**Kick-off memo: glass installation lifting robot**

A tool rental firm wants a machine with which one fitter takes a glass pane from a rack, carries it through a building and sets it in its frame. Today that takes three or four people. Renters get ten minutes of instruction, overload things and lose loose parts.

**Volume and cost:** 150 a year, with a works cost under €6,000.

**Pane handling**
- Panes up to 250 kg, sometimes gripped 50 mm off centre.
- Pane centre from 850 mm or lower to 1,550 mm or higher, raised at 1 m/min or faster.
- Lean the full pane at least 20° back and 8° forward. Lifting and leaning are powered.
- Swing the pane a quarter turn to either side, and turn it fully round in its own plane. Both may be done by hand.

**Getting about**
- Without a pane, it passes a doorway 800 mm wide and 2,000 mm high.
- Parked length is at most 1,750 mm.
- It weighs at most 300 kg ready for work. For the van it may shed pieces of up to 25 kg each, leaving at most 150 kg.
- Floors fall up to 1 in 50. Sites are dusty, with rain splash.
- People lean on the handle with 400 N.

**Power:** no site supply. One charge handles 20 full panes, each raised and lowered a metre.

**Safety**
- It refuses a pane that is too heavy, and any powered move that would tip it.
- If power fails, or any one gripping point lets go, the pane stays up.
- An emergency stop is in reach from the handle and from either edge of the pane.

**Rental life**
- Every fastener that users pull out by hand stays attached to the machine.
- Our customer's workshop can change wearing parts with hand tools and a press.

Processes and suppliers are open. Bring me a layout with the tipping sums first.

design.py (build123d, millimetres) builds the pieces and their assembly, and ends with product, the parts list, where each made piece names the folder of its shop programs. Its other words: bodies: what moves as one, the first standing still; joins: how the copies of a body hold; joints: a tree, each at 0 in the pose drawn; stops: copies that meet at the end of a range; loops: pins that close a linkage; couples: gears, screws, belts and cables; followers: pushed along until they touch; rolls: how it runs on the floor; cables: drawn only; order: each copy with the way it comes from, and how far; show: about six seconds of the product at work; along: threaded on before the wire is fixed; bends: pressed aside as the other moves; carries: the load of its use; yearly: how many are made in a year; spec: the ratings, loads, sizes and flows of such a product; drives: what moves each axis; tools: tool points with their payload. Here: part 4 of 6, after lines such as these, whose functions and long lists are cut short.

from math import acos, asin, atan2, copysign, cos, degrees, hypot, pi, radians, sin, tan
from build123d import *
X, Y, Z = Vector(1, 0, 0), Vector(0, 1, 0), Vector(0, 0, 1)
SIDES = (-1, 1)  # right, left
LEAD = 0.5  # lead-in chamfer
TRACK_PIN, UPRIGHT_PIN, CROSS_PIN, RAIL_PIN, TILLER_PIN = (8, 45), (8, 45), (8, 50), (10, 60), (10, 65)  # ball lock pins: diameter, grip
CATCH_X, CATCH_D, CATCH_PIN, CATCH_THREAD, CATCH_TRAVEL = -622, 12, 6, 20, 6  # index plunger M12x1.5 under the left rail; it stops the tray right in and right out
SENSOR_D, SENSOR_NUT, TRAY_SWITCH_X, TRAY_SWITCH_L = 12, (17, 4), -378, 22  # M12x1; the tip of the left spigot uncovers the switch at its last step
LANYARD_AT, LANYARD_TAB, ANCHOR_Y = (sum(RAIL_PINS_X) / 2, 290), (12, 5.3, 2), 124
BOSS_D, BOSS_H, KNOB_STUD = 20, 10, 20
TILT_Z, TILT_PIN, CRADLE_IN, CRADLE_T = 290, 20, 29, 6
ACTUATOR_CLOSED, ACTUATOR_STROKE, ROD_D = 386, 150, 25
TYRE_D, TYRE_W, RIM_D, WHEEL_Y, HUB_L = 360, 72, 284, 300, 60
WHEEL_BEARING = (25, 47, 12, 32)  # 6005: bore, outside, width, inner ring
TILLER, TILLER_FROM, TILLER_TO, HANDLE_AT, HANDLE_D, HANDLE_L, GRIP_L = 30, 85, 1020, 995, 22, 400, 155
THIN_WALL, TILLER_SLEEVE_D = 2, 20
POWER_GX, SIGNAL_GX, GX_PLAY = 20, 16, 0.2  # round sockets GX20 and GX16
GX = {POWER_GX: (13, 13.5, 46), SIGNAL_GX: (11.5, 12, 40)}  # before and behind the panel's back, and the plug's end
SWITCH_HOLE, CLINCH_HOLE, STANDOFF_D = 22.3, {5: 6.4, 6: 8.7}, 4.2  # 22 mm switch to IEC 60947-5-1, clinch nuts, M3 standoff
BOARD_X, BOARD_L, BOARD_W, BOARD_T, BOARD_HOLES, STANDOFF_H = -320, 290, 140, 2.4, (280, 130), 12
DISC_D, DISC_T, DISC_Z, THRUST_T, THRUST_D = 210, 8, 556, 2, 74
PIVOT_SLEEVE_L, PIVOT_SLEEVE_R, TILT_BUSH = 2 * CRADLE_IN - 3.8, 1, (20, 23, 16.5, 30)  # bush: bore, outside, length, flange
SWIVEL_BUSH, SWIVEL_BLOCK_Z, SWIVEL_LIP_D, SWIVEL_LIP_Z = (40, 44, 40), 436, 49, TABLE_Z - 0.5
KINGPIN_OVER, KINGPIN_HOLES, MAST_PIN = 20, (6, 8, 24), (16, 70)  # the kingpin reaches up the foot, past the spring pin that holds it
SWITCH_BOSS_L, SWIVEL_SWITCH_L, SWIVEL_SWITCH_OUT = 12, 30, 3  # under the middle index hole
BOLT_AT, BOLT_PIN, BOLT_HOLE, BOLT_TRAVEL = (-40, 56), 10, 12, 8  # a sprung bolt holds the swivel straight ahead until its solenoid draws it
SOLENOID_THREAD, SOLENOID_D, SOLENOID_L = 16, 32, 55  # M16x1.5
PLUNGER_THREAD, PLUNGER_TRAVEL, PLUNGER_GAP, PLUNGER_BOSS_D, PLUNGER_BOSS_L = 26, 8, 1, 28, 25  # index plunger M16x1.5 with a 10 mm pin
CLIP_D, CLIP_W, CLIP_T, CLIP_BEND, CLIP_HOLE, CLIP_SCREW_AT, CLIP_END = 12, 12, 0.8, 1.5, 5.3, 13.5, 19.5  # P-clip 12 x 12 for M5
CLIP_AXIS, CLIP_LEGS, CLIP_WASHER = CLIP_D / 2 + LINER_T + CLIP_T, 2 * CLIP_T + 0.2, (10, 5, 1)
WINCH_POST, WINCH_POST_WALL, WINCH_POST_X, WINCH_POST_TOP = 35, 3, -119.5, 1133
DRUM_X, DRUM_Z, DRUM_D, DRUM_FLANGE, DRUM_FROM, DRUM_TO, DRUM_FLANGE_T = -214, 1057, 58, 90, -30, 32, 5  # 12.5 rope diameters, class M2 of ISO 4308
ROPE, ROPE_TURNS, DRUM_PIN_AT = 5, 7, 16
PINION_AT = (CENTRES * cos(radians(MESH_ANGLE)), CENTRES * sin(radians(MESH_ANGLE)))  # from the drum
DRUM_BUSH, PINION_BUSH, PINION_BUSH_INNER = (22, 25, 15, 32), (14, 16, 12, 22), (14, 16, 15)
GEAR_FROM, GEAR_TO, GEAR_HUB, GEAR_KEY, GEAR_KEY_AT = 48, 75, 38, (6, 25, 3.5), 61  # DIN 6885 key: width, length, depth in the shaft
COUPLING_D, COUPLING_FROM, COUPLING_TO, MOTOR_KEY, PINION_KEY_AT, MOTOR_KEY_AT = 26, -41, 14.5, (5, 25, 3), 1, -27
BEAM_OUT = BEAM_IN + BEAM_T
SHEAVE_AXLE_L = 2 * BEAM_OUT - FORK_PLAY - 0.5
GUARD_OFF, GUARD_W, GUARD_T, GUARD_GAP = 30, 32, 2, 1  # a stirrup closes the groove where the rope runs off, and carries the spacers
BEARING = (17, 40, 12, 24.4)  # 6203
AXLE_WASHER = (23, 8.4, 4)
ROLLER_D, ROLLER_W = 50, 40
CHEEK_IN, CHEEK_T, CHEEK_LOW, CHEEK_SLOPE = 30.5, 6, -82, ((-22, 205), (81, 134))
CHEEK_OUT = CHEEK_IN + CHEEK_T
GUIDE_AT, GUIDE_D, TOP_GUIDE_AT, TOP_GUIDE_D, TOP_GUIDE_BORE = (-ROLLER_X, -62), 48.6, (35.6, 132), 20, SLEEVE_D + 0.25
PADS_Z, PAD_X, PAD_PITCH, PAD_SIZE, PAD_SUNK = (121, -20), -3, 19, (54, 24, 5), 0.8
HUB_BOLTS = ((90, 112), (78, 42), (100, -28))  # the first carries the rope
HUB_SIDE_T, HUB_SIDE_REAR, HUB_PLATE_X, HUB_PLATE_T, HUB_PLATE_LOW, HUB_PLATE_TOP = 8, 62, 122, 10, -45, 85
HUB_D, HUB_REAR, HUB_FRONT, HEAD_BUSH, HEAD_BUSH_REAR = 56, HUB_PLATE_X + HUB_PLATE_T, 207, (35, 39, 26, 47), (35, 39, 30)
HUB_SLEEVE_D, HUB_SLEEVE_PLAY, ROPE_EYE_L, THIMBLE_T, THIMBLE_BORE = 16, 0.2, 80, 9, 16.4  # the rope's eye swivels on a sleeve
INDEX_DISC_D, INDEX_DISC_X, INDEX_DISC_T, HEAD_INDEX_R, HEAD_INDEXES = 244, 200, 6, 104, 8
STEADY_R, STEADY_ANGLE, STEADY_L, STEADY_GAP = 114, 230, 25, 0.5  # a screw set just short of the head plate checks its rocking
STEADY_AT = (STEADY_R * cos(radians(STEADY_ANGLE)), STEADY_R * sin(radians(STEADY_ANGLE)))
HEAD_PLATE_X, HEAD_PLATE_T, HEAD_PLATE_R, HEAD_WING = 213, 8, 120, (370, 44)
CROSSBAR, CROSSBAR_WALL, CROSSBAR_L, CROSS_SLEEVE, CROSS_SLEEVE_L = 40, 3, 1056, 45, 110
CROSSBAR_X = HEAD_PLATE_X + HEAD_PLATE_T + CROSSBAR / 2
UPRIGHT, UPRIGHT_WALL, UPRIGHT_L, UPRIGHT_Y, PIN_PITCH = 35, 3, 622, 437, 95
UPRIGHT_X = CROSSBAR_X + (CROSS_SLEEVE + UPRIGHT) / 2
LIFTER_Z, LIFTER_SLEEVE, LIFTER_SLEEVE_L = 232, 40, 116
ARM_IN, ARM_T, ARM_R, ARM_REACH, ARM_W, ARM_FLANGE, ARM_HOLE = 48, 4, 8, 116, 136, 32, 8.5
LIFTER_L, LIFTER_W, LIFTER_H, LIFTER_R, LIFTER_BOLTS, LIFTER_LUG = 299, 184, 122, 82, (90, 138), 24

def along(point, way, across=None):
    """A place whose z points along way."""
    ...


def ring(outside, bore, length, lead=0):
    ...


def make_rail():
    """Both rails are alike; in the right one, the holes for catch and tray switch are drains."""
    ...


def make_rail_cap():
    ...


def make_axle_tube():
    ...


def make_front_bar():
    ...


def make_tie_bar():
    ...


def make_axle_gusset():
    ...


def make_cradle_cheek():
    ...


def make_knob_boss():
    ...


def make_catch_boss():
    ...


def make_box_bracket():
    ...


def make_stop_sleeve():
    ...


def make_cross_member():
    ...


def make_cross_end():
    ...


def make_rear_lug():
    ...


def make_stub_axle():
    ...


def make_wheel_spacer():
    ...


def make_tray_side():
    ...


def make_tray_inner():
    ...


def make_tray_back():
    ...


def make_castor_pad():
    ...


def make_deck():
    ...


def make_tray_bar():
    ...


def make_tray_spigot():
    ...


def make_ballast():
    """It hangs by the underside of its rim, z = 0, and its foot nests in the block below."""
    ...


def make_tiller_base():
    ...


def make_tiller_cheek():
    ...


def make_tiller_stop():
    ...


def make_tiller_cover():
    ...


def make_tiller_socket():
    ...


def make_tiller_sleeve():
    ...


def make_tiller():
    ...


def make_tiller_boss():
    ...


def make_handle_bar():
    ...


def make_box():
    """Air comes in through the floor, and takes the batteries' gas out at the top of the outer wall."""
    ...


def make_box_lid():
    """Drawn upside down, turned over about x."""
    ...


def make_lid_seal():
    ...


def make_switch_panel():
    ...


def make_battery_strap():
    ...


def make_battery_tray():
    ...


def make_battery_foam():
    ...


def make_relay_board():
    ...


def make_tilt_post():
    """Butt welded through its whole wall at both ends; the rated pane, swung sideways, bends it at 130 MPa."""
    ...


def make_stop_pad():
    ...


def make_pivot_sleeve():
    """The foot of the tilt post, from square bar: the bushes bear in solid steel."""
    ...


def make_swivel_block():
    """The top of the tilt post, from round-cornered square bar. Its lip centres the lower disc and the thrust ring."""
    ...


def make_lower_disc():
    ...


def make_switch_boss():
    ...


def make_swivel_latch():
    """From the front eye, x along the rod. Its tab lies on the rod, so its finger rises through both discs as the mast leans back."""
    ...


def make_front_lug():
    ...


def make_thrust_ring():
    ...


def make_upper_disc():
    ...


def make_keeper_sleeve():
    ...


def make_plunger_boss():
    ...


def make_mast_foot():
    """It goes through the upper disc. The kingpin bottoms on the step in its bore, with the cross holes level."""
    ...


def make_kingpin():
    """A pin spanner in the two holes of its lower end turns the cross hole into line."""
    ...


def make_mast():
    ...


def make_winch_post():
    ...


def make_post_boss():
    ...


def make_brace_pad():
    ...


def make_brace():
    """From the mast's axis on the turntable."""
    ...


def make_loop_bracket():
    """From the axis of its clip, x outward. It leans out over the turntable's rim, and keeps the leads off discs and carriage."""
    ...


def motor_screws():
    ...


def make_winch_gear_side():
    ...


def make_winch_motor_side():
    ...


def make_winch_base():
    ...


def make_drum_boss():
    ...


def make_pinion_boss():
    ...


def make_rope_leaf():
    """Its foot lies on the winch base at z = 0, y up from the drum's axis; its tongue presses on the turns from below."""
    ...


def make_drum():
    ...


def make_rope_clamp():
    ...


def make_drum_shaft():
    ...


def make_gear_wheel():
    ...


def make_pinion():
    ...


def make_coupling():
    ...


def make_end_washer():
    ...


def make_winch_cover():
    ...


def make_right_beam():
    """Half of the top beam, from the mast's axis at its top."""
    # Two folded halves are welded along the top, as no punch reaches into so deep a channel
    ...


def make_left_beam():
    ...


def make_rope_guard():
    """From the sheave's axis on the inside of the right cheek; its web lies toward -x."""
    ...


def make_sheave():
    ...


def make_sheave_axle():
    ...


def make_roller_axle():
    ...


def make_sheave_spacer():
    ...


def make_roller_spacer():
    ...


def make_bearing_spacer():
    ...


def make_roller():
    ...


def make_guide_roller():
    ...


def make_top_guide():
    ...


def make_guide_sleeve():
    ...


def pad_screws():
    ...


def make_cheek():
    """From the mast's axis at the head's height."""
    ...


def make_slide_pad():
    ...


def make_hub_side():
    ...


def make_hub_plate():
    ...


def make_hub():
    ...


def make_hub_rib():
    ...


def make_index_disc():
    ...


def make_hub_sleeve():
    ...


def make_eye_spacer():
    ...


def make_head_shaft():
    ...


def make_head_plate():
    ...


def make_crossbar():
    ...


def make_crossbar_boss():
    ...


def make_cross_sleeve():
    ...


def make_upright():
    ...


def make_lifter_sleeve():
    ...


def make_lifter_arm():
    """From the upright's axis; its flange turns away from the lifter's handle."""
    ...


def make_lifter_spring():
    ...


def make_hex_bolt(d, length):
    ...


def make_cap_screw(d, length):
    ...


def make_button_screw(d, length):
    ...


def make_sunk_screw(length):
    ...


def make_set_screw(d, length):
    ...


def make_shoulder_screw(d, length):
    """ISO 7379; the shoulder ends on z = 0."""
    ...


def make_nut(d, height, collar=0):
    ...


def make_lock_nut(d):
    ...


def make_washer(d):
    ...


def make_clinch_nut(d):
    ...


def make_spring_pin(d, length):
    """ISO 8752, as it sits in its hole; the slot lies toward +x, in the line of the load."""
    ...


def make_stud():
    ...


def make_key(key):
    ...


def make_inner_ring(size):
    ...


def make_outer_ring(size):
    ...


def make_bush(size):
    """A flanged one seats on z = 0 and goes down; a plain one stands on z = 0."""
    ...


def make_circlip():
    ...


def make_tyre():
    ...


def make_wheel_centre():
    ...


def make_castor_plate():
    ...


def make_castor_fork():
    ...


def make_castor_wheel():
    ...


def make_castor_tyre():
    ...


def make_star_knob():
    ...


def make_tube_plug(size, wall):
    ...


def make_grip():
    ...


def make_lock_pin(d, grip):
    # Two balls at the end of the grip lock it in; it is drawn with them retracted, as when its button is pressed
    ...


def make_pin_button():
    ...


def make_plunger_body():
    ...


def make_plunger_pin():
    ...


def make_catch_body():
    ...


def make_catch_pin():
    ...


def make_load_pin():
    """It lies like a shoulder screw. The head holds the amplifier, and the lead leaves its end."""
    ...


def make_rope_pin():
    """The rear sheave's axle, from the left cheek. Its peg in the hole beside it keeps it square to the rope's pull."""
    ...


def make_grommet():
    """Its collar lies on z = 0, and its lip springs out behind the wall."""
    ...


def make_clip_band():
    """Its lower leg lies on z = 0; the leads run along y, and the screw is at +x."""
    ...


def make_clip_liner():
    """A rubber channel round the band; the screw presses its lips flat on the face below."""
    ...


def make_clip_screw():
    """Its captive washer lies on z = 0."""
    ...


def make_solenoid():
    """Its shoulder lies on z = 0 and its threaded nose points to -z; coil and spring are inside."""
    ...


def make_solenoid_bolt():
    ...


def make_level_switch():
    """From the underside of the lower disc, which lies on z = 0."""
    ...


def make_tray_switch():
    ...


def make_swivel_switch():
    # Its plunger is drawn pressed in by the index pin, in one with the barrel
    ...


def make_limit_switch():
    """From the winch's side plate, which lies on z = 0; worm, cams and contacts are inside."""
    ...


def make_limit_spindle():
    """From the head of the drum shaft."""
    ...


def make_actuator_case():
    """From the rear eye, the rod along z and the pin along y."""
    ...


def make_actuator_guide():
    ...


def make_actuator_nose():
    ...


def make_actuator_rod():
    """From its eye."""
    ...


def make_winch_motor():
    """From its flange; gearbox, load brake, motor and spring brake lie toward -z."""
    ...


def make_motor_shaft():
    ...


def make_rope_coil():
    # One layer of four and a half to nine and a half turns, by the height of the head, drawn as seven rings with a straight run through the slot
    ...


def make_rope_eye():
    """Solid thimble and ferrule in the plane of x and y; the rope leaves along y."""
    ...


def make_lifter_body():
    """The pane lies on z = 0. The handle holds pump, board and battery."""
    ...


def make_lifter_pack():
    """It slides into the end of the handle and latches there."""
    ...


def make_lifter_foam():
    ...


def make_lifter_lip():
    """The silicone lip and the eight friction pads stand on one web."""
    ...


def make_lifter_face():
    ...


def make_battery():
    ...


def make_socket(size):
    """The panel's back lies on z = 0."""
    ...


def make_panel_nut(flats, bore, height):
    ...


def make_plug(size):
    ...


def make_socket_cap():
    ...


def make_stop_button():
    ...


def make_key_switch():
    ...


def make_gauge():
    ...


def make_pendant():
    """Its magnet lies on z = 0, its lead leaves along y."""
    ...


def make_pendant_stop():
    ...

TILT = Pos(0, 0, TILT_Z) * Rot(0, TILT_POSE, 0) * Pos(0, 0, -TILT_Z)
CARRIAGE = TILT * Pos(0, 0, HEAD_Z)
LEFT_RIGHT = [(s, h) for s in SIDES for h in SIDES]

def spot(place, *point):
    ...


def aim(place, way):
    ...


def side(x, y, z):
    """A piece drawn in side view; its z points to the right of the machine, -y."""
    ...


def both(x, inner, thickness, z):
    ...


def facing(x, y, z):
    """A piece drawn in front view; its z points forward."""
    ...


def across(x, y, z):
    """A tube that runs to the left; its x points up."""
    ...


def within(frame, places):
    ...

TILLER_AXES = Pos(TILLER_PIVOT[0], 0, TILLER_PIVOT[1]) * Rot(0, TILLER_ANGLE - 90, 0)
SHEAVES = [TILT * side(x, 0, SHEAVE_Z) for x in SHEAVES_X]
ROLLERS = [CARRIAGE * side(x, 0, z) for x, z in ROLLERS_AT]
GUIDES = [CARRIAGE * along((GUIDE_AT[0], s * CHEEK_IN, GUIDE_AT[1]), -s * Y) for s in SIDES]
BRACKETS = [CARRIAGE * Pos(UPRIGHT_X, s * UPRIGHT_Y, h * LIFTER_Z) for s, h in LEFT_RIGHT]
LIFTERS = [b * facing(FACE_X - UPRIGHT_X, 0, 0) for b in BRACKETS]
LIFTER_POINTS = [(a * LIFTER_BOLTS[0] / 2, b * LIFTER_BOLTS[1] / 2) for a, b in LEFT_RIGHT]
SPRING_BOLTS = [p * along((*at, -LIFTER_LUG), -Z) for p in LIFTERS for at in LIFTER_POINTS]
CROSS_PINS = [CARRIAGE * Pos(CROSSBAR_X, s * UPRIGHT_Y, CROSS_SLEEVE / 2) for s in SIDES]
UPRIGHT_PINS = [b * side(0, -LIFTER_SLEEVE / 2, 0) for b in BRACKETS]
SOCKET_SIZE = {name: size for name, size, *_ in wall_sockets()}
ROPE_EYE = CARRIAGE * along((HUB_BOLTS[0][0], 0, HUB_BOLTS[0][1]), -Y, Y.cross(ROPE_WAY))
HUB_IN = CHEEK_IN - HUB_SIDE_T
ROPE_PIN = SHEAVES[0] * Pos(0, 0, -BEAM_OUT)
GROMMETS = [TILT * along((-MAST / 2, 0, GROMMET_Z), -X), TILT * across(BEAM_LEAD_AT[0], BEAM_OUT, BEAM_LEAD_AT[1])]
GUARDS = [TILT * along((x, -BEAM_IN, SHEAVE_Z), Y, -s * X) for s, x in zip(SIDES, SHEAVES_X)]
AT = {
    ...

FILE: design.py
    "Guard nut": [p * Pos(GUARD_OFF, 0, GUARD_T) for p in GUARDS],
    "Sheave": SHEAVES,
    "Sheave inner ring": [p * Pos(0, 0, -BEARING[2] / 2) for p in SHEAVES],
    "Circlip": [p * Pos(0, 0, BEARING[2] / 2 + 0.05) for p in SHEAVES],
    "Sheave spacer": [p * along((0, 0, s * BEARING[2] / 2), s * Z) for p in SHEAVES for s in SIDES],
    "Rope pin": [ROPE_PIN],
    "Rope pin washer": [SHEAVES[0] * Pos(0, 0, BEAM_OUT)],
    "Rope pin screw": [SHEAVES[0] * Pos(0, 0, BEAM_OUT + AXLE_WASHER[2])],
    "Grommet": GROMMETS,
    "Sheave axle": [SHEAVES[1] * along((0, 0, BEAM_OUT), -Z)],
    "Axle washer": [SHEAVES[1] * along((0, 0, -BEAM_OUT), -Z)] + [p * Pos(0, 0, CHEEK_OUT) for p in ROLLERS],
    "Cheek": within(CARRIAGE, both(0, CHEEK_IN, CHEEK_T, 0)),
    "Roller": ROLLERS,
    "Roller inner ring": [p * Pos(0, 0, z) for p in ROLLERS for z in (-ROLLER_W / 2, ROLLER_W / 2 - BEARING[2])],
    "Bearing spacer": [p * Pos(0, 0, BEARING[2] - ROLLER_W / 2) for p in ROLLERS],
    "Roller spacer": [p * along((0, 0, s * ROLLER_W / 2), s * Z) for p in ROLLERS for s in SIDES],
    "Roller axle": [p * Pos(0, 0, -CHEEK_OUT) for p in ROLLERS],
    "Guide roller": [p * Pos(0, 0, 0.3) for p in GUIDES],
    "Guide screw": GUIDES,
    "Guide nut": [p * along((0, 0, -CHEEK_T), -Z) for p in GUIDES],
    "Top guide": [CARRIAGE * side(TOP_GUIDE_AT[0], CHEEK_IN - 0.4, TOP_GUIDE_AT[1])],
    "Guide sleeve": [CARRIAGE * side(TOP_GUIDE_AT[0], CHEEK_IN, TOP_GUIDE_AT[1])],
    "Top guide bolt": [CARRIAGE * side(TOP_GUIDE_AT[0], -CHEEK_OUT, TOP_GUIDE_AT[1])],
    "Top guide nut": [CARRIAGE * across(TOP_GUIDE_AT[0], CHEEK_OUT, TOP_GUIDE_AT[1])],
    "Slide pad": [CARRIAGE * along((PAD_X, s * CHEEK_IN, z), -s * Y, X) for s in SIDES for z in PADS_Z],
    "Pad screw": [CARRIAGE * along((x, s * (CHEEK_IN - PAD_SIZE[2] + PAD_SUNK), z), -s * Y) for s in SIDES for x, z in pad_screws()],
    "Pad nut": [CARRIAGE * along((x, s * CHEEK_OUT, z), s * Y) for s in SIDES for x, z in pad_screws()],
    "Hub side": within(CARRIAGE, both(0, HUB_IN, HUB_SIDE_T, 0)),
    "Hub plate": [CARRIAGE * facing(HUB_PLATE_X, 0, 0)],
    "Hub": [CARRIAGE * facing(HUB_REAR, 0, 0)],
    "Hub rib": [CARRIAGE * side(HUB_REAR, HUB_SIDE_T / 2, HUB_D / 2)],
    "Index disc": [CARRIAGE * facing(INDEX_DISC_X, 0, 0)],
    "Steady screw": [CARRIAGE * along((HEAD_PLATE_X - STEADY_GAP - STEADY_L, *STEADY_AT), -X)],
    "Steady nut": [CARRIAGE * along((INDEX_DISC_X, *STEADY_AT), -X)],
    "Hub sleeve": [CARRIAGE * side(x, HUB_IN - HUB_SLEEVE_PLAY / 2, z) for x, z in HUB_BOLTS],
    "Eye spacer": [ROPE_EYE * along((0, 0, s * (THIMBLE_T / 2 + 0.2)), s * Z) for s in SIDES],
    "Hub bolt": [CARRIAGE * side(x, -CHEEK_OUT, z) for x, z in HUB_BOLTS],
    "Hub nut": [CARRIAGE * across(x, CHEEK_OUT, z) for x, z in HUB_BOLTS],
    "Rope eye": [ROPE_EYE],
    "Head bush": [CARRIAGE * facing(HUB_FRONT, 0, 0)],
    "Rear head bush": [CARRIAGE * facing(HUB_REAR + LEAD, 0, 0)],
    "Head shaft": [CARRIAGE * facing(HEAD_PLATE_X, 0, 0)],
    "Head plate": [CARRIAGE * facing(HEAD_PLATE_X, 0, 0)],
    "Crossbar": [CARRIAGE * across(CROSSBAR_X, -CROSSBAR_L / 2, 0)],
    "Crossbar boss": [CARRIAGE * facing(CROSSBAR_X - CROSSBAR / 2, 0, 0)],
    "Head washer": [CARRIAGE * facing(CROSSBAR_X + CROSSBAR / 2, 0, 0)],
    "Head nut": [CARRIAGE * facing(CROSSBAR_X + CROSSBAR / 2 + 3, 0, 0)],
    "Crossbar plug": [CARRIAGE * along((CROSSBAR_X, s * CROSSBAR_L / 2, 0), s * Y, X) for s in SIDES],
    "Cross sleeve": [CARRIAGE * across(CROSSBAR_X, s * UPRIGHT_Y - CROSS_SLEEVE_L / 2, 0) for s in SIDES],
    "Cross pin": CROSS_PINS,
    "Cross pin button": CROSS_PINS,
    "Upright": [CARRIAGE * Pos(UPRIGHT_X, s * UPRIGHT_Y, -UPRIGHT_L / 2) for s in SIDES],
    "Upright plug": [CARRIAGE * along((UPRIGHT_X, s * UPRIGHT_Y, h * UPRIGHT_L / 2), h * Z, X) for s, h in LEFT_RIGHT],
    "Lifter sleeve": [b * Pos(0, 0, -LIFTER_SLEEVE_L / 2) for b in BRACKETS],
    "Lifter arm": [b * along((0, 0, h * ARM_IN), h * Z, X) for b in BRACKETS for h in SIDES],
    "Upright pin": UPRIGHT_PINS,
    "Upright pin button": UPRIGHT_PINS,
    "Lifter spring": SPRING_BOLTS,
    "Spring bolt": SPRING_BOLTS,
    **{f"Lifter {part}": LIFTERS for part in ("body", "foam", "lip", "face", "pack")},
}
AT |= {f"{name} outer ring": AT[f"{name} inner ring"] for name in ("Wheel", "Sheave", "Roller")}
AT |= {"Castor tyre": AT["Castor wheel"], "Axle screw": [p * Pos(0, 0, AXLE_WASHER[2]) for p in AT["Axle washer"]]}


def placed(name, piece):
    return [place * piece for place in AT[name]]


if __name__ == "__main__":
    assembly = Compound(children=[
        *placed("Rail", make_rail()),  # Rail
        *placed("Rail cap", make_rail_cap()),  # Rail cap
        *placed("Axle tube", make_axle_tube()),  # Axle tube
        *placed("Front bar", make_front_bar()),  # Front bar
        *placed("Tie bar", make_tie_bar()),  # Tie bar
        *placed("Axle gusset", make_axle_gusset()),  # Axle gusset
        *placed("Cradle cheek", make_cradle_cheek()),  # Cradle cheek
        *placed("Knob boss", make_knob_boss()),  # Knob boss
        *placed("Star knob", make_star_knob()),  # Star knob
        *placed("Catch boss", make_catch_boss()),  # Catch boss
        *placed("Catch body", make_catch_body()),  # Catch body
        *placed("Catch pin", make_catch_pin()),  # Catch pin
        *placed("Tray switch", make_tray_switch()),  # Tray switch
        *placed("Track switch", make_tray_switch()),  # Track switch
        *placed("Sensor nut", make_panel_nut(SENSOR_NUT[0], SENSOR_D, SENSOR_NUT[1])),  # Sensor nut
        *placed("Lanyard tab", ring(*LANYARD_TAB)),  # Lanyard tab
        *placed("Lanyard screw", make_button_screw(5, 6)),  # Lanyard screw
        *placed("Box bracket", make_box_bracket()),  # Box bracket
        *placed("Stop sleeve", make_stop_sleeve()),  # Stop sleeve
        *placed("Stop bolt", make_hex_bolt(8, 80)),  # Stop bolt
        *placed("Stop nut", make_lock_nut(8)),  # Stop nut
        *placed("Cross member", make_cross_member()),  # Cross member
        *placed("Cross end", make_cross_end()),  # Cross end
        *placed("Rear lug", make_rear_lug()),  # Rear lug
        *placed("Rail pin", make_lock_pin(*RAIL_PIN)),  # Rail pin
        *placed("Rail pin button", make_pin_button()),  # Rail pin button
        *placed("Stub axle", make_stub_axle()),  # Stub axle
        *placed("Track pin", make_lock_pin(*TRACK_PIN)),  # Track pin
        *placed("Track pin button", make_pin_button()),  # Track pin button
        *placed("Tyre", make_tyre()),  # Tyre
        *placed("Wheel centre", make_wheel_centre()),  # Wheel centre
        *placed("Wheel inner ring", make_inner_ring(WHEEL_BEARING)),  # Wheel inner ring
        *placed("Wheel spacer", make_wheel_spacer()),  # Wheel spacer
        *placed("Wheel washer", ring(30, 10.5, 2.5)),  # Wheel washer
        *placed("Wheel bolt", make_hex_bolt(10, 20)),  # Wheel bolt
        *placed("Tray side", make_tray_side()),  # Tray side
        *placed("Tray inner", make_tray_inner()),  # Tray inner
        *placed("Tray back", make_tray_back()),  # Tray back
        *placed("Castor pad", make_castor_pad()),  # Castor pad
        *placed("Deck", make_deck()),  # Deck
        *placed("Tray bar", make_tray_bar()),  # Tray bar
        *placed("Tray spigot", make_tray_spigot()),  # Tray spigot
        *placed("Ballast", make_ballast()),  # Ballast
        *placed("Castor plate", make_castor_plate()),  # Castor plate
        *placed("Castor fork", make_castor_fork()),  # Castor fork
        *placed("Castor wheel", make_castor_wheel()),  # Castor wheel
        *placed("Castor bolt", make_hex_bolt(10, 14)),  # Castor bolt
        *placed("Tiller base", make_tiller_base()),  # Tiller base
        *placed("Tiller cheek", make_tiller_cheek()),  # Tiller cheek
        *placed("Tiller stop", make_tiller_stop()),  # Tiller stop
        *placed("Tiller cover", make_tiller_cover()),  # Tiller cover
        *placed("Deck bolt", make_hex_bolt(8, 25)),  # Deck bolt
        *placed("Deck nut", make_lock_nut(8)),  # Deck nut
        *placed("Tiller socket", make_tiller_socket()),  # Tiller socket
        *placed("Tiller sleeve", make_tiller_sleeve()),  # Tiller sleeve
        *placed("Tiller", make_tiller()),  # Tiller
        *placed("Tiller boss", make_tiller_boss()),  # Tiller boss
        *placed("Handle bar", make_handle_bar()),  # Handle bar
        *placed("Grip", make_grip()),  # Grip
        *placed("Tiller plug", make_tube_plug(TILLER, THIN_WALL)),  # Tiller plug
        *placed("Tiller bolt", make_hex_bolt(8, 45)),  # Tiller bolt
        *placed("Tiller nut", make_lock_nut(8)),  # Tiller nut
        *placed("Tiller pivot", make_shoulder_screw(12, 60)),  # Tiller pivot
        *placed("Tiller pivot nut", make_lock_nut(10)),  # Tiller pivot nut
        *placed("Tiller pin", make_lock_pin(*TILLER_PIN)),  # Tiller pin
        *placed("Tiller pin button", make_pin_button()),  # Tiller pin button
        *placed("Box", make_box()),  # Box
        *placed("Floor nut", make_clinch_nut(6)),  # Floor nut
        *placed("Box bolt", make_hex_bolt(6, 12)),  # Box bolt
        *placed("Box lid", make_box_lid()),  # Box lid
        *placed("Lid seal", make_lid_seal()),  # Lid seal
        *placed("Switch panel", make_switch_panel()),  # Switch panel
        *placed("Clinch nut", make_clinch_nut(5)),  # Clinch nut
        *placed("Lid screw", make_button_screw(5, 8)),  # Lid screw
        *placed("Front screw", make_button_screw(5, 8)),  # Front screw
        *placed("Standoff", ring(STANDOFF_D, 3, STANDOFF_H)),  # Standoff
        *placed("Relay board", make_relay_board()),  # Relay board
        *placed("Board screw", make_button_screw(3, 6)),  # Board screw
        *placed("Battery tray", make_battery_tray()),  # Battery tray
        *placed("Battery", make_battery()),  # Battery
        *placed("Battery foam", make_battery_foam()),  # Battery foam
        *placed("Battery strap", make_battery_strap()),  # Battery strap
        *placed("Strap stud", make_stud()),  # Strap stud
        *placed("Strap nut", make_lock_nut(5)),  # Strap nut
        *placed("Tilt socket", make_socket(POWER_GX)),  # Tilt socket
        *placed("Lift socket", make_socket(POWER_GX)),  # Lift socket
        *placed("Pendant socket", make_socket(POWER_GX)),  # Pendant socket
        *placed("Charge socket", make_socket(POWER_GX)),  # Charge socket
        *placed("Load socket", make_socket(SIGNAL_GX)),  # Load socket
        *placed("Tray socket", make_socket(SIGNAL_GX)),  # Tray socket
        *placed("Track socket", make_socket(SIGNAL_GX)),  # Track socket
        *placed("Rope socket", make_socket(SIGNAL_GX)),  # Rope socket
        *placed("Limit socket", make_socket(SIGNAL_GX)),  # Limit socket
        *placed("Swivel socket", make_socket(SIGNAL_GX)),  # Swivel socket
        *placed("Socket nut", make_panel_nut(23, POWER_GX, 2)),  # Socket nut
        *placed("Signal nut", make_panel_nut(18, SIGNAL_GX, 2)),  # Signal nut
        *placed("Tilt plug", make_plug(POWER_GX)),  # Tilt plug
        *placed("Lift plug", make_plug(POWER_GX)),  # Lift plug
        *placed("Pendant plug", make_plug(POWER_GX)),  # Pendant plug
        *placed("Charge cap", make_socket_cap()),  # Charge cap
        *placed("Load plug", make_plug(SIGNAL_GX)),  # Load plug
        *placed("Tray plug", make_plug(SIGNAL_GX)),  # Tray plug
        *placed("Track plug", make_plug(SIGNAL_GX)),  # Track plug
        *placed("Rope plug", make_plug(SIGNAL_GX)),  # Rope plug
        *placed("Limit plug", make_plug(SIGNAL_GX)),  # Limit plug
        *placed("Swivel plug", make_plug(SIGNAL_GX)),  # Swivel plug
        *placed("Stop button", make_stop_button()),  # Stop button
        *placed("Key switch", make_key_switch()),  # Key switch
        *placed("Switch nut", make_panel_nut(26, 22, 6)),  # Switch nut
        *placed("Battery gauge", make_gauge()),  # Battery gauge
        *placed("Actuator case", make_actuator_case()),  # Actuator case
        *placed("Actuator guide", make_actuator_guide()),  # Actuator guide
        *placed("Actuator nose", make_actuator_nose()),  # Actuator nose
        *placed("Actuator rod", make_actuator_rod()),  # Actuator rod
        *placed("Load pin", make_load_pin()),  # Load pin
        *placed("Eye pin", make_shoulder_screw(12, 45)),  # Eye pin
        *placed("Swivel latch", make_swivel_latch()),  # Swivel latch
        *placed("Eye nut", make_lock_nut(10)),  # Eye nut
        *placed("Tilt pin", make_shoulder_screw(TILT_PIN, 70)),  # Tilt pin
        *placed("Tilt nut", make_lock_nut(16)),  # Tilt nut
        *placed("Tilt post", make_tilt_post()),  # Tilt post
        *placed("Stop pad", make_stop_pad()),  # Stop pad
        *placed("Pivot sleeve", make_pivot_sleeve()),  # Pivot sleeve
        *placed("Tilt bush", make_bush(TILT_BUSH)),  # Tilt bush
        *placed("Swivel block", make_swivel_block()),  # Swivel block
        *placed("Swivel bush", make_bush(SWIVEL_BUSH)),  # Swivel bush
        *placed("Lower disc", make_lower_disc()),  # Lower disc
        *placed("Switch boss", make_switch_boss()),  # Switch boss
        *placed("Swivel switch", make_swivel_switch()),  # Swivel switch
        *placed("Solenoid", make_solenoid()),  # Solenoid
        *placed("Solenoid bolt", make_solenoid_bolt()),  # Solenoid bolt
        *placed("Level switch", make_level_switch()),  # Level switch
        *placed("Level screw", make_button_screw(5, 10)),  # Level screw
        *placed("Front lug", make_front_lug()),  # Front lug
        *placed("Thrust ring", make_thrust_ring()),  # Thrust ring
        *placed("Upper disc", make_upper_disc()),  # Upper disc
        *placed("Mast foot", make_mast_foot()),  # Mast foot
        *placed("Kingpin", make_kingpin()),  # Kingpin
        *placed("Keeper sleeve", make_keeper_sleeve()),  # Keeper sleeve
        *placed("Keeper washer", ring(30, 10.5, 2.5)),  # Keeper washer
        *placed("Keeper", make_hex_bolt(10, 20)),  # Keeper
        *placed("Plunger boss", make_plunger_boss()),  # Plunger boss
        *placed("Plunger body", make_plunger_body()),  # Plunger body
        *placed("Plunger pin", make_plunger_pin()),  # Plunger pin
        *placed("Mast", make_mast()),  # Mast
        *placed("Mast pin", make_spring_pin(*MAST_PIN)),  # Mast pin
        *placed("Winch post", make_winch_post()),  # Winch post
        *placed("Post boss", make_post_boss()),  # Post boss
        *placed("Brace pad", make_brace_pad()),  # Brace pad
        *placed("Post plug", make_tube_plug(WINCH_POST, WINCH_POST_WALL)),  # Post plug
        *placed("Brace", make_brace()),  # Brace
        *placed("Loop bracket", make_loop_bracket()),  # Loop bracket
        *placed("Cable clip", make_clip_band()),  # Cable clip
        *placed("Cable clip liner", make_clip_liner()),  # Cable clip liner
        *placed("Clip screw", make_clip_screw()),  # Clip screw
        *placed("Lid nut", make_clinch_nut(5)),  # Lid nut
        *placed("Pendant", make_pendant()),  # Pendant
        *placed("Pendant stop", make_pendant_stop()),  # Pendant stop
        *placed("Winch base", make_winch_base()),  # Winch base
        *placed("Winch gear side", make_winch_gear_side()),  # Winch gear side
        *placed("Winch motor side", make_winch_motor_side()),  # Winch motor side
        *placed("Winch washer", make_washer(8)),  # Winch washer
        *placed("Winch bolt", make_cap_screw(8, 45)),  # Winch bolt
        *placed("Drum boss", make_drum_boss()),  # Drum boss
        *placed("Drum bush", make_bush(DRUM_BUSH)),  # Drum bush
        *placed("Pinion boss", make_pinion_boss()),  # Pinion boss
        *placed("Inner pinion bush", make_bush(PINION_BUSH_INNER)),  # Inner pinion bush
        *placed("Pinion bush", make_bush(PINION_BUSH)),  # Pinion bush
        *placed("Drum", make_drum()),  # Drum
        *placed("Drum shaft", make_drum_shaft()),  # Drum shaft
        *placed("Drum pin", make_spring_pin(8, 55)),  # Drum pin
        *placed("Rope coil", make_rope_coil()),  # Rope coil
        *placed("Rope clamp", make_rope_clamp()),  # Rope clamp
        *placed("Rope screw", make_sunk_screw(14)),  # Rope screw
        *placed("Rope leaf", make_rope_leaf()),  # Rope leaf
        *placed("Leaf screw", make_button_screw(5, 16)),  # Leaf screw
        *placed("Leaf nut", make_lock_nut(5)),  # Leaf nut
        *placed("Limit switch", make_limit_switch()),  # Limit switch
        *placed("Limit spindle", make_limit_spindle()),  # Limit spindle
        *placed("Limit screw", make_button_screw(5, 10)),  # Limit screw
        *placed("Gear wheel", make_gear_wheel()),  # Gear wheel
        *placed("Gear key", make_key(GEAR_KEY)),  # Gear key
        *placed("End washer", make_end_washer()),  # End washer
        *placed("End screw", make_button_screw(8, 16)),  # End screw
        *placed("Pinion", make_pinion()),  # Pinion
        *placed("Coupling", make_coupling()),  # Coupling
        *placed("Coupling screw", make_set_screw(5, 6)),  # Coupling screw
        *placed("Motor key", make_key(MOTOR_KEY)),  # Motor key
        *placed("Winch motor", make_winch_motor()),  # Winch motor
        *placed("Motor shaft", make_motor_shaft()),  # Motor shaft
        *placed("Motor screw", make_sunk_screw(14)),  # Motor screw
        *placed("Winch cover", make_winch_cover()),  # Winch cover
        *placed("Cover screw", make_cap_screw(5, 16)),  # Cover screw
        *placed("Right beam", make_right_beam()),  # Right beam
        *placed("Left beam", make_left_beam()),  # Left beam
        *placed("Beam bolt", make_shoulder_screw(12, 60)),  # Beam bolt
        *placed("Beam nut", make_lock_nut(10)),  # Beam nut
        *placed("Rope guard", make_rope_guard()),  # Rope guard
        *placed("Guard bolt", make_button_screw(6, 12)),  # Guard bolt
        *placed("Guard nut", make_clinch_nut(6)),  # Guard nut
        *placed("Sheave", make_sheave()),  # Sheave
        *placed("Sheave inner ring", make_inner_ring(BEARING)),  # Sheave inner ring
        *placed("Circlip", make_circlip()),  # Circlip
        *placed("Sheave spacer", make_sheave_spacer()),  # Sheave spacer
        *placed("Rope pin", make_rope_pin()),  # Rope pin
        *placed("Rope pin washer", ring(*AXLE_WASHER)),  # Rope pin washer
        *placed("Rope pin screw", make_button_screw(8, 16)),  # Rope pin screw
        *placed("Grommet", make_grommet()),  # Grommet
        *placed("Sheave axle", make_sheave_axle()),  # Sheave axle
        *placed("Axle washer", ring(*AXLE_WASHER)),  # Axle washer
        *placed("Cheek", make_cheek()),  # Cheek
        *placed("Roller", make_roller()),  # Roller
        *placed("Roller inner ring", make_inner_ring(BEARING)),  # Roller inner ring
        *placed("Bearing spacer", make_bearing_spacer()),  # Bearing spacer
        *placed("Roller spacer", make_roller_spacer()),  # Roller spacer
        *placed("Roller axle", make_roller_axle()),  # Roller axle
        *placed("Guide roller", make_guide_roller()),  # Guide roller
        *placed("Guide screw", make_shoulder_screw(10, 10)),  # Guide screw
        *placed("Guide nut", make_nut(8, 6.8)),  # Guide nut
        *placed("Top guide", make_top_guide()),  # Top guide
        *placed("Guide sleeve", make_guide_sleeve()),  # Guide sleeve
        *placed("Top guide bolt", make_hex_bolt(8, 85)),  # Top guide bolt
        *placed("Top guide nut", make_lock_nut(8)),  # Top guide nut
        *placed("Slide pad", make_slide_pad()),  # Slide pad
        *placed("Pad screw", make_sunk_screw(18)),  # Pad screw
        *placed("Pad nut", make_lock_nut(5)),  # Pad nut
        *placed("Hub side", make_hub_side()),  # Hub side
        *placed("Hub plate", make_hub_plate()),  # Hub plate
        *placed("Hub", make_hub()),  # Hub
        *placed("Hub rib", make_hub_rib()),  # Hub rib
        *placed("Index disc", make_index_disc()),  # Index disc
        *placed("Steady screw", make_hex_bolt(6, STEADY_L)),  # Steady screw
        *placed("Steady nut", make_nut(6, 5.2)),  # Steady nut
        *placed("Hub sleeve", make_hub_sleeve()),  # Hub sleeve
        *placed("Eye spacer", make_eye_spacer()),  # Eye spacer
        *placed("Hub bolt", make_cap_screw(10, 85)),  # Hub bolt
        *placed("Hub nut", make_lock_nut(10)),  # Hub nut
        *placed("Rope eye", make_rope_eye()),  # Rope eye
        *placed("Head bush", make_bush(HEAD_BUSH)),  # Head bush
        *placed("Rear head bush", make_bush(HEAD_BUSH_REAR)),  # Rear head bush
        *placed("Head shaft", make_head_shaft()),  # Head shaft
        *placed("Head plate", make_head_plate()),  # Head plate
        *placed("Crossbar", make_crossbar()),  # Crossbar
        *placed("Crossbar boss", make_crossbar_boss()),  # Crossbar boss
        *placed("Head washer", make_washer(20)),  # Head washer
        *placed("Head nut", make_lock_nut(20)),  # Head nut
        *placed("Crossbar plug", make_tube_plug(CROSSBAR, CROSSBAR_WALL)),  # Crossbar plug
        *placed("Cross sleeve", make_cross_sleeve()),  # Cross sleeve
        *placed("Cross pin", make_lock_pin(*CROSS_PIN)),  # Cross pin
        *placed("Cross pin button", make_pin_button()),  # Cross pin button
        *placed("Upright", make_upright()),  # Upright
        *placed("Upright plug", make_tube_plug(UPRIGHT, UPRIGHT_WALL)),  # Upright plug
        *placed("Lifter sleeve", make_lifter_sleeve()),  # Lifter sleeve
        *placed("Lifter arm", make_lifter_arm()),  # Lifter arm
        *placed("Upright pin", make_lock_pin(*UPRIGHT_PIN)),  # Upright pin
        *placed("Upright pin button", make_pin_button()),  # Upright pin button
        *placed("Lifter spring", make_lifter_spring()),  # Lifter spring
        *placed("Spring bolt", make_shoulder_screw(8, 20)),  # Spring bolt
        *placed("Lifter body", make_lifter_body()),  # Lifter body
        *placed("Lifter foam", make_lifter_foam()),  # Lifter foam
        *placed("Lifter lip", make_lifter_lip()),  # Lifter lip
        *placed("Lifter face", make_lifter_face()),  # Lifter face
        *placed("Lifter pack", make_lifter_pack()),  # Lifter pack
        *placed("Wheel outer ring", make_outer_ring(WHEEL_BEARING)),  # Wheel outer ring
        *placed("Sheave outer ring", make_outer_ring(BEARING)),  # Sheave outer ring
        *placed("Roller outer ring", make_outer_ring(BEARING)),  # Roller outer ring
        *placed("Castor tyre", make_castor_tyre()),  # Castor tyre
        *placed("Axle screw", make_button_screw(8, 16)),  # Axle screw
    ])


# ---------------------------------------------------------------- the product

RED, ZINC, BLACK, DARK, RUBBER = "#8c0f1c paint", "zinc steel", "black plastic", "blackened steel", "black rubber"
FRAME_STEEL, MILD_STEEL, SHEET_STEEL, SHAFT_STEEL, ALLOY_STEEL = "structural steel S355", "mild steel S235", "steel DC01", "steel C45", "alloy steel 42CrMo4"
UPWARD, FORWARD = Vector(aim(TILT, Z)), Vector(aim(TILT, X))
TILLER_WAY, TILLER_FRONT = Vector(aim(TILLER_AXES, Z)), Vector(aim(TILLER_AXES, X))
DRUM_RADIUS = (DRUM_D + ROPE) / 2
HANDS = ("right", "left")


def copies(*names):
    """All copies of these pieces; a name that ends in its number is that copy alone."""
    return [copy for name in names for copy in ([name] if name[-1].isdigit() else [f"{name}-{k + 1}" for k in range(len(AT[name]))])]


def nth(numbers, *names):
    return [f"{name}-{k}" for name in names for k in ([numbers] if isinstance(numbers, int) else numbers)]


def made(material, finish, *names, **more):
    return {name: {"folder": name.lower().replace(" ", "_"), "material": material, "finish": finish, **more} for name in names}


def bought(what, *names, **more):
    return {name: {"bought": what, **more} for name in names}


def unit(what, name, material, finish, grams, *threads):
    return bought(what, name, material=material, finish=finish, grams=grams, **({"threads": list(threads)} if threads else {}))


def thread(male, d, pitch, z0, z1, at=(0, 0)):
    return {"male": male, "d": d, "pitch": pitch, "from": [*at, z0], "to": [*at, z1]}


def shoulder_screw(name, d, length, grams, finish=ZINC):
    size, pitch, below = {8: (6, 1, 11), 10: (8, 1.25, 13), 12: (10, 1.5, 16), 20: (16, 2, 22)}[d]
    return unit(f"shoulder screw {d} x {length}, M{size}, ISO 7379, 12.9", name, "alloy steel", finish, grams, thread(True, size, pitch, 0, -below))

def bush(name, size, grams):
    what = "wrapped composite bush {} x {} x {}" if len(size) == 3 else "flanged composite bush {} x {} x {}, flange {}"
    return unit(what.format(*size), name, "steel-backed PTFE", "grey steel", grams)


def tube_plug(name, size, grams):
    return unit(f"tube end plug for tube {size} x {size} x 1-3", name, "LDPE", BLACK, grams)


def lock_pin(name, size, grams):
    what = "ball lock pin {} x {}, round handle, hardened stainless".format(*size)
    return unit(what, name, "stainless steel", "stainless steel", grams) | unit(what, f"{name} button", "aluminium", "red paint", 2)


def connector(name, pins, amps):
    """A socket and its plug; no two of a size have the same number of pins."""
    size = SOCKET_SIZE[name]
    front, grams = GX[size][0], 16 if size == POWER_GX else 12
    socket = unit(f"round panel socket GX{size}, {pins} pins, {amps} A, with sealing washer", f"{name} socket", "zinc", "nickel", grams, thread(True, size, 1, 0, front))
    if name == "Charge":
        return socket | unit(f"screw cap for socket GX{size}", "Charge cap", "zinc", "nickel", 9, thread(False, size, 1, 4.5, front))
    return socket | unit(f"round cable plug GX{size}, {pins} contacts, {amps} A", f"{name} plug", "zinc", "nickel", 2 * grams - 2, thread(False, size, 1, 4.5, front))


def join(kind, *pairs):
    """Each copy of the first is joined to its share of the second."""
    return [[one, others[k * len(others) // len(ones)], kind] for a, b in pairs for ones, others in [(copies(a), copies(b))] for k, one in enumerate(ones)]


def put(names, way=None, travel=30):
    step = {"put": [c for name in ([names] if isinstance(names, str) else names) for c in ([name] if name[0] == "@" else copies(name))]}
    return step if way is None else step | {"from": list(way), "travel": travel}


def steer(names, *moves):
    return put(names) | {"path": [list(move) for move in moves]}


def each(name, way, travel=30):
    """One step a copy, each from a way in its own coordinates."""
    return [put(copy, aim(place, way), travel) for copy, place in zip(copies(name), AT[name])]


def sides(name, travel=30, way=1):
    return [put(f"{name}-{k + 1}", way * s * Y, travel) for k, s in enumerate(SIDES)]


def group(name, steps, way=None, travel=30):
    return [{"group": name, "steps": steps}, put(f"@{name}", way, travel)]


def hinge(name, on, moves, place, axis=Z, **more):
    return {"name": name, "type": "hinge", "on": on, "moves": moves, "at": spot(place, 0, 0, 0), "axis": aim(place, axis), **more}


def slide(name, on, moves, place, travel, **more):
    return hinge(name, on, moves, place, range=travel, **more) | {"type": "slide"}


def via(body, place, point, way):
    return [body, spot(place, *point), aim(place, Vector(way).normalized())]


def cable(d, finish, *through):
    return {"d": d, "finish": finish, "through": list(through)}


WORLD = Location()
WHEEL = f"wheel {TYRE_D} x {TYRE_W}, solid ribbed rubber tyre on a pressed steel centre, hub for 6005 bearings, 450 kg"
CASTOR = "braked swivel castor, rubber tyre 200 x 50 on a steel centre, plate 140 x 110, 200 kg"
PLUNGER = f"index plunger M16x1.5, pin 10, travel {PLUNGER_TRAVEL}, with rest position"
LINEAR_ACTUATOR = f"electric linear actuator 24 V 7.5 A, 10000 N, 5 mm/s, stroke {ACTUATOR_STROKE}, self-locking, with end switches and thermal switch"
GEAR_MOTOR = "planetary hoist gear motor 24 V 120 W, 35 N m, 23 rpm, with load-pressure brake, spring brake 24 V 11 W and NC thermal switch on a core of its own"
SOLENOID_LOCK = f"solenoid bolt M16x1.5, 24 V 7 W continuous, pin {BOLT_PIN}, travel {BOLT_TRAVEL}, sprung out without current, 3 kN across, IP65"
GEARED_LIMIT = "geared limit switch 1 : 12, two adjustable cams, 2 NC 24 V 1 A, IP65"
TRAY_CATCH = f"index plunger M12x1.5, pin {CATCH_PIN}, travel {CATCH_TRAVEL}, no rest position"
HAND_CONTROL = "hand control, two interlocked pairs of hold-to-run buttons and a 30 mm emergency stop with twist release, 24 V 3 A, with 40 N magnet and spiral lead 3.7 m"
LIFTER = "cordless vacuum lifter 299 x 184 x 122, working load 120 kg, tested to 240 kg, 14.8 V, with its own 16 W pump, pressure sensor, alarm and switch, four M6 inserts"
WIRE_ROPE = f"wire rope {ROPE} mm 7 x 19, galvanised, 16 kN"
P_CLIP = f"P-clip {CLIP_D} mm, band {CLIP_W} wide, rubber-lined steel, M5"

pieces = (
    made(FRAME_STEEL, RED, "Rail", "Axle tube", "Front bar", "Tie bar", "Axle gusset", "Cradle cheek", "Box bracket", "Cross member", "Cross end", "Rear lug")
    | made(FRAME_STEEL, RED, "Tray bar", "Tray spigot", "Tray side", "Tray inner", "Tray back", "Castor pad", "Deck", "Right beam", "Left beam", "Cheek")
    | made(MILD_STEEL, RED, "Rail cap", "Knob boss", "Catch boss")
    | made(SHEET_STEEL, RED, "Box", "Box lid", "Switch panel")
    | made(FRAME_STEEL, ZINC, "Tiller base", "Tiller cheek", "Tiller stop", "Tiller socket", "Tiller sleeve", "Tiller", "Handle bar")
    | made(FRAME_STEEL, ZINC, "Tilt post", "Pivot sleeve", "Swivel block", "Lower disc", "Front lug", "Upper disc", "Plunger boss", "Mast foot", "Mast", "Winch post", "Brace", "Brace pad", "Loop bracket", "Drum", "Rope clamp")
    | made(FRAME_STEEL, ZINC, "Hub side", "Hub plate", "Hub", "Hub rib", "Hub sleeve", "Head plate", "Crossbar", "Crossbar boss", "Cross sleeve", "Upright", "Lifter sleeve", "Lifter arm")
    | made(MILD_STEEL, ZINC, "Tiller cover", "Winch base", "Winch gear side", "Winch motor side", "End washer", "Index disc", "Tiller boss", "Post boss")
    | made(MILD_STEEL, ZINC, "Stop pad", "Switch boss", "Swivel latch", "Drum boss", "Pinion boss")
    | made(MILD_STEEL, ZINC, "Stop sleeve", "Keeper sleeve", "Guide sleeve", "Eye spacer", "Wheel spacer", "Sheave spacer", "Roller spacer", "Bearing spacer")
    | made(SHEET_STEEL, ZINC, "Battery strap", "Battery tray")
    | made(SHEET_STEEL, DARK, "Rope guard")
    | made("stainless spring steel 301", "stainless steel", "Rope leaf", flexible=True)
    | made(SHAFT_STEEL, ZINC, "Stub axle", "Drum shaft", "Coupling", "Sheave", "Roller", "Roller axle")
    | made(SHAFT_STEEL, DARK, "Sheave axle")
    | made(ALLOY_STEEL, ZINC, "Kingpin", "Head shaft")
    | made(ALLOY_STEEL, DARK, "Gear wheel", "Pinion")
    | made("cast steel", "#3a4048 paint", "Ballast")
    | made("phosphor bronze", "bronze", "Thrust ring")
    | made("acetal (POM)", "white plastic", "Guide roller", "Top guide", "Slide pad")
    | made("PA12", BLACK, "Winch cover")
    | made("foam", "black foam", "Battery foam", "Lid seal")
    | made("stainless steel 304", "stainless steel", "Lifter spring")
    | made("FR4", "green plastic", "Relay board")
    | bought("ISO4017 M6x12", "Box bolt") | bought("ISO4017 M8x25", "Deck bolt") | bought("ISO4017 M8x45", "Tiller bolt") | bought("ISO4017 M6x25", "Steady screw")
    | bought("ISO4017 M8x80", "Stop bolt") | bought("ISO4017 M8x85", "Top guide bolt")
    | bought("ISO4017 M10x14", "Castor bolt") | bought("ISO4017 M10x20", "Wheel bolt", "Keeper")
    | bought("ISO4762 M5x16", "Cover screw", finish=DARK) | bought("ISO4762 M8x45", "Winch bolt", finish=DARK) | bought("ISO4762 M10x85", "Hub bolt", finish=DARK)
    | bought("ISO7380 M3x6", "Board screw") | bought("ISO7380 M5x8", "Lid screw", "Front screw", finish=ZINC) | bought("ISO7380 M8x16", "End screw", "Axle screw", finish=ZINC)
    | bought("ISO7380 M5x6", "Lanyard screw", finish=ZINC) | bought("ISO7380 M5x10", "Limit screw", "Level screw") | bought("ISO7380 M5x16", "Leaf screw")
    | bought("ISO7380 M6x12", "Guard bolt", finish=ZINC) | bought("ISO7380 M8x16", "Rope pin screw", finish=DARK)
    | bought("ISO10642 M5x14", "Motor screw", "Rope screw") | bought("ISO10642 M5x18", "Pad screw", finish=ZINC)
    | bought("ISO4026 M5x6", "Coupling screw")
    | bought("ISO7040 M5", "Strap nut", "Pad nut", "Leaf nut") | bought("ISO7040 M8", "Stop nut", "Deck nut", "Tiller nut", "Top guide nut")
    | bought("ISO7040 M10", "Tiller pivot nut", "Eye nut", "Beam nut", "Hub nut") | bought("ISO7040 M16", "Tilt nut") | bought("ISO7040 M20", "Head nut")
    | bought("ISO4032 M6", "Steady nut") | bought("ISO4032 M8", "Guide nut") | bought("ISO7089 M8", "Winch washer") | bought("ISO7089 M20", "Head washer")
    | bought("CLINCH M5", "Clinch nut", "Lid nut") | bought("CLINCH M6", "Floor nut", "Guard nut") | bought("STANDOFF M3x12", "Standoff") | bought("STUD M5x12", "Strap stud")
    | bought("BEARING 6005", "Wheel inner ring", "Wheel outer ring") | bought("BEARING 6203", "Sheave inner ring", "Sheave outer ring", "Roller inner ring", "Roller outer ring")
    | unit("large washer ISO7093 M10, 30 x 2.5", "Wheel washer", "steel", ZINC, 12) | unit("thick washer DIN 6340 M8, 23 x 4", "Axle washer", "hardened steel", ZINC, 11)
    | unit("large washer ISO7093 M10, 30 x 2.5", "Keeper washer", "steel", ZINC, 12) | unit("round lanyard tab for M5, 12 x 2", "Lanyard tab", "stainless steel", "stainless steel", 1.5)
    | shoulder_screw("Tiller pivot", 12, 60, 78) | shoulder_screw("Eye pin", 12, 45, 64) | shoulder_screw("Tilt pin", TILT_PIN, 70, 275)
    | shoulder_screw("Beam bolt", 12, 60, 78, DARK) | shoulder_screw("Guide screw", 10, 10, 21) | shoulder_screw("Spring bolt", 8, 20, 16)
    | bush("Tilt bush", TILT_BUSH, 15) | bush("Swivel bush", SWIVEL_BUSH, 80) | bush("Drum bush", DRUM_BUSH, 16) | bush("Pinion bush", PINION_BUSH, 5)
    | bush("Inner pinion bush", PINION_BUSH_INNER, 5) | bush("Head bush", HEAD_BUSH, 53) | bush("Rear head bush", HEAD_BUSH_REAR, 52)
    | unit("slotted spring pin ISO 8752 8 x 55, heavy duty, 42 kN", "Drum pin", "spring steel", DARK, 12)
    | unit("slotted spring pin ISO 8752 {} x {}, heavy duty, 171 kN".format(*MAST_PIN), "Mast pin", "spring steel", DARK, 64)
    | unit("bore circlip DIN 472 40 x 1.75, groove 42.5 x 1.85", "Circlip", "spring steel", DARK, 5)
    | unit("parallel key DIN6885 A 6 x 6 x 25", "Gear key", SHAFT_STEEL, "steel", 7) | unit("parallel key DIN6885 A 5 x 5 x 25", "Motor key", SHAFT_STEEL, "steel", 5)
    | tube_plug("Tiller plug", TILLER, 6) | tube_plug("Post plug", WINCH_POST, 8) | tube_plug("Upright plug", UPRIGHT, 8) | tube_plug("Crossbar plug", CROSSBAR, 10)
    | lock_pin("Rail pin", RAIL_PIN, 70) | lock_pin("Track pin", TRACK_PIN, 44) | lock_pin("Tiller pin", TILLER_PIN, 73) | lock_pin("Cross pin", CROSS_PIN, 46) | lock_pin("Upright pin", UPRIGHT_PIN, 44)
    | unit("star knob 50, M10x20 stud, DIN 6336", "Star knob", "bakelite", BLACK, 58, thread(True, 10, 1.5, 0, -KNOB_STUD))
    | unit(f"rubber grip for {HANDLE_D} mm tube, {GRIP_L} long", "Grip", "rubber", RUBBER, 65)
    | unit(WHEEL, "Tyre", "rubber", "#262626 rubber", 3300) | unit(WHEEL, "Wheel centre", "steel", ZINC, 2200)
    | unit(CASTOR, "Castor plate", "steel", ZINC, 723) | unit(CASTOR, "Castor fork", "steel", ZINC, 1411)
    | unit(CASTOR, "Castor wheel", "steel", ZINC, 500) | unit(CASTOR, "Castor tyre", "rubber", RUBBER, 802)
    | unit(PLUNGER, "Plunger body", "steel", ZINC, 38, thread(True, 16, 1.5, -1, -PLUNGER_THREAD)) | unit(PLUNGER, "Plunger pin", "hardened steel", BLACK, 38)
    | unit(TRAY_CATCH, "Catch body", "steel", ZINC, 16, thread(True, CATCH_D, 1.5, -1, -CATCH_THREAD)) | unit(TRAY_CATCH, "Catch pin", "hardened steel", BLACK, 16)
    | unit("load pin 12 x 40, M10, 10 kN either way, 24 V, 4 to 20 mA, IP67", "Load pin", "hardened stainless steel", "stainless steel", 130, thread(True, 10, 1.5, 0, -16))
    | unit("load pin 17 x 58, tapped M8, 10 kN either way, 24 V, 4 to 20 mA, IP67", "Rope pin", "hardened stainless steel", "stainless steel", 190, thread(False, 8, 1.25, SHEAVE_AXLE_L, SHEAVE_AXLE_L - 18))
    | unit("thick washer DIN 6340 M8, 23 x 4", "Rope pin washer", "hardened steel", DARK, 11) | unit("snap-in grommet for a 10 mm hole in a 4 mm wall, bore 4.4", "Grommet", "rubber EPDM", RUBBER, 0.6)
    | unit(P_CLIP, "Cable clip", "steel", ZINC, 5.9) | unit(P_CLIP, "Cable clip liner", "rubber EPDM", RUBBER, 1.3)
    | unit("button head screw M5x8, 8.8, with captive washer and thread lock patch", "Clip screw", "steel", ZINC, 2.6, thread(True, 5, 0.8, 0, CLIP_WASHER[2] - 8))
    | bought(
        "inductive switch M12x1, flush, range 4 mm, PNP NC, 24 V 0.1 A, IP67", "Tray switch", "Track switch",
        material="brass", finish="nickel", grams=15, threads=[thread(True, SENSOR_D, 1, 0, -TRAY_SWITCH_L)],
    )
    | unit(SOLENOID_LOCK, "Solenoid", "steel", ZINC, 250, thread(True, SOLENOID_THREAD, 1.5, 0, -DISC_T)) | unit(SOLENOID_LOCK, "Solenoid bolt", "hardened steel", "steel", 27)
    | unit("two-axis inclination switch, on within 3 degrees along and 2 degrees across, teach-in zero, PNP, 24 V 0.5 A, IP67", "Level switch", "PBT-GF30", BLACK, 25)
    | unit("plunger switch M12x1, 2 N, 1 NO, 24 V 1 A, IP67", "Swivel switch", "brass", "nickel", 20, thread(True, SENSOR_D, 1, 0, -SWIVEL_SWITCH_L))
    | unit("lock nut M12x1, 17 x 4", "Sensor nut", "brass", "nickel", 4, thread(False, SENSOR_D, 1, 0, SENSOR_NUT[1]))
    | unit(GEARED_LIMIT, "Limit switch", "PA6-GF30", BLACK, 190) | unit(GEARED_LIMIT, "Limit spindle", "stainless steel", "stainless steel", 8)
    | unit(LINEAR_ACTUATOR, "Actuator case", "aluminium", "black paint", 3600) | unit(LINEAR_ACTUATOR, "Actuator guide", "aluminium", "aluminium", 320)
    | unit(LINEAR_ACTUATOR, "Actuator nose", "aluminium", "black paint", 60) | unit(LINEAR_ACTUATOR, "Actuator rod", "steel", "chrome", 720)
    | unit(GEAR_MOTOR, "Winch motor", "steel", "black paint", 2900, *[thread(False, 5, 0.8, 0, -10, (x - PINION_AT[0], y - PINION_AT[1])) for x, y in motor_screws()])
    | unit(GEAR_MOTOR, "Motor shaft", "steel", "steel", 65)
    | unit(f"{WIRE_ROPE}: the turns on the drum", "Rope coil", "steel", ZINC, 140) | unit(f"{WIRE_ROPE}: solid thimble with pressed ferrule", "Rope eye", "steel", ZINC, 45)
    | unit(LIFTER, "Lifter body", "PA6-GF30", "#1e1e20 plastic", 970, *[thread(False, 6, 1, -LIFTER_LUG, 11.5 - LIFTER_LUG, at) for at in LIFTER_POINTS])
    | unit(LIFTER, "Lifter foam", "foam", "#38383a foam", 50) | unit(LIFTER, "Lifter lip", "silicone", "#f0503c rubber", 190) | unit(LIFTER, "Lifter face", "ABS", "#161618 plastic", 90)
    | unit("lithium-ion battery pack 14.8 V 2.6 Ah, with protection board and thermistor", "Lifter pack", "ABS", "#2a2a2c plastic", 240)
    | unit("sealed lead-acid battery 12 V 9 Ah, 151 x 65 x 94", "Battery", "ABS", BLACK, 2600)
    | connector("Charge", 2, 10) | connector("Tilt", 3, 10) | connector("Lift", 5, 10) | connector("Pendant", 6, 7)
    | connector("Tray", 3, 7) | connector("Load", 4, 5) | connector("Limit", 5, 5) | connector("Swivel", 6, 4) | connector("Track", 7, 4) | connector("Rope", 8, 4)
    | unit("panel nut M16x1", "Signal nut", "brass", "nickel", 1.4, thread(False, SIGNAL_GX, 1, 0, 2))
    | unit("panel nut M20x1", "Socket nut", "brass", "nickel", 3, thread(False, POWER_GX, 1, 0, 2)) | unit("panel nut M22x1.5", "Switch nut", "PA6", BLACK, 2, thread(False, 22, 1.5, 0, 6))
    | unit("emergency stop button 22 mm, 40 mm head, twist release, 2 NC, 24 V 3 A", "Stop button", "PC", "red plastic", 55, thread(True, 22, 1.5, 0, -14))
    | unit("panel key switch 22 mm, 2 positions, maintained, 1 NO, 24 V 3 A", "Key switch", "PC", BLACK, 50, thread(True, 22, 1.5, 0, -14))
    | unit("snap-in battery gauge 24 V 10 mA, cut-out 46 x 20", "Battery gauge", "ABS", BLACK, 25)
    | unit(HAND_CONTROL, "Pendant", "ABS", "#a81420 plastic", 130) | unit(HAND_CONTROL, "Pendant stop", "PC", "red plastic", 10)
)

CORNERS = [f"{level} {hand}" for hand in HANDS for level in ("lower", "upper")]
KNOBS = [f"{hand} {part} knob" for part in ("rail", "axle") for hand in HANDS]
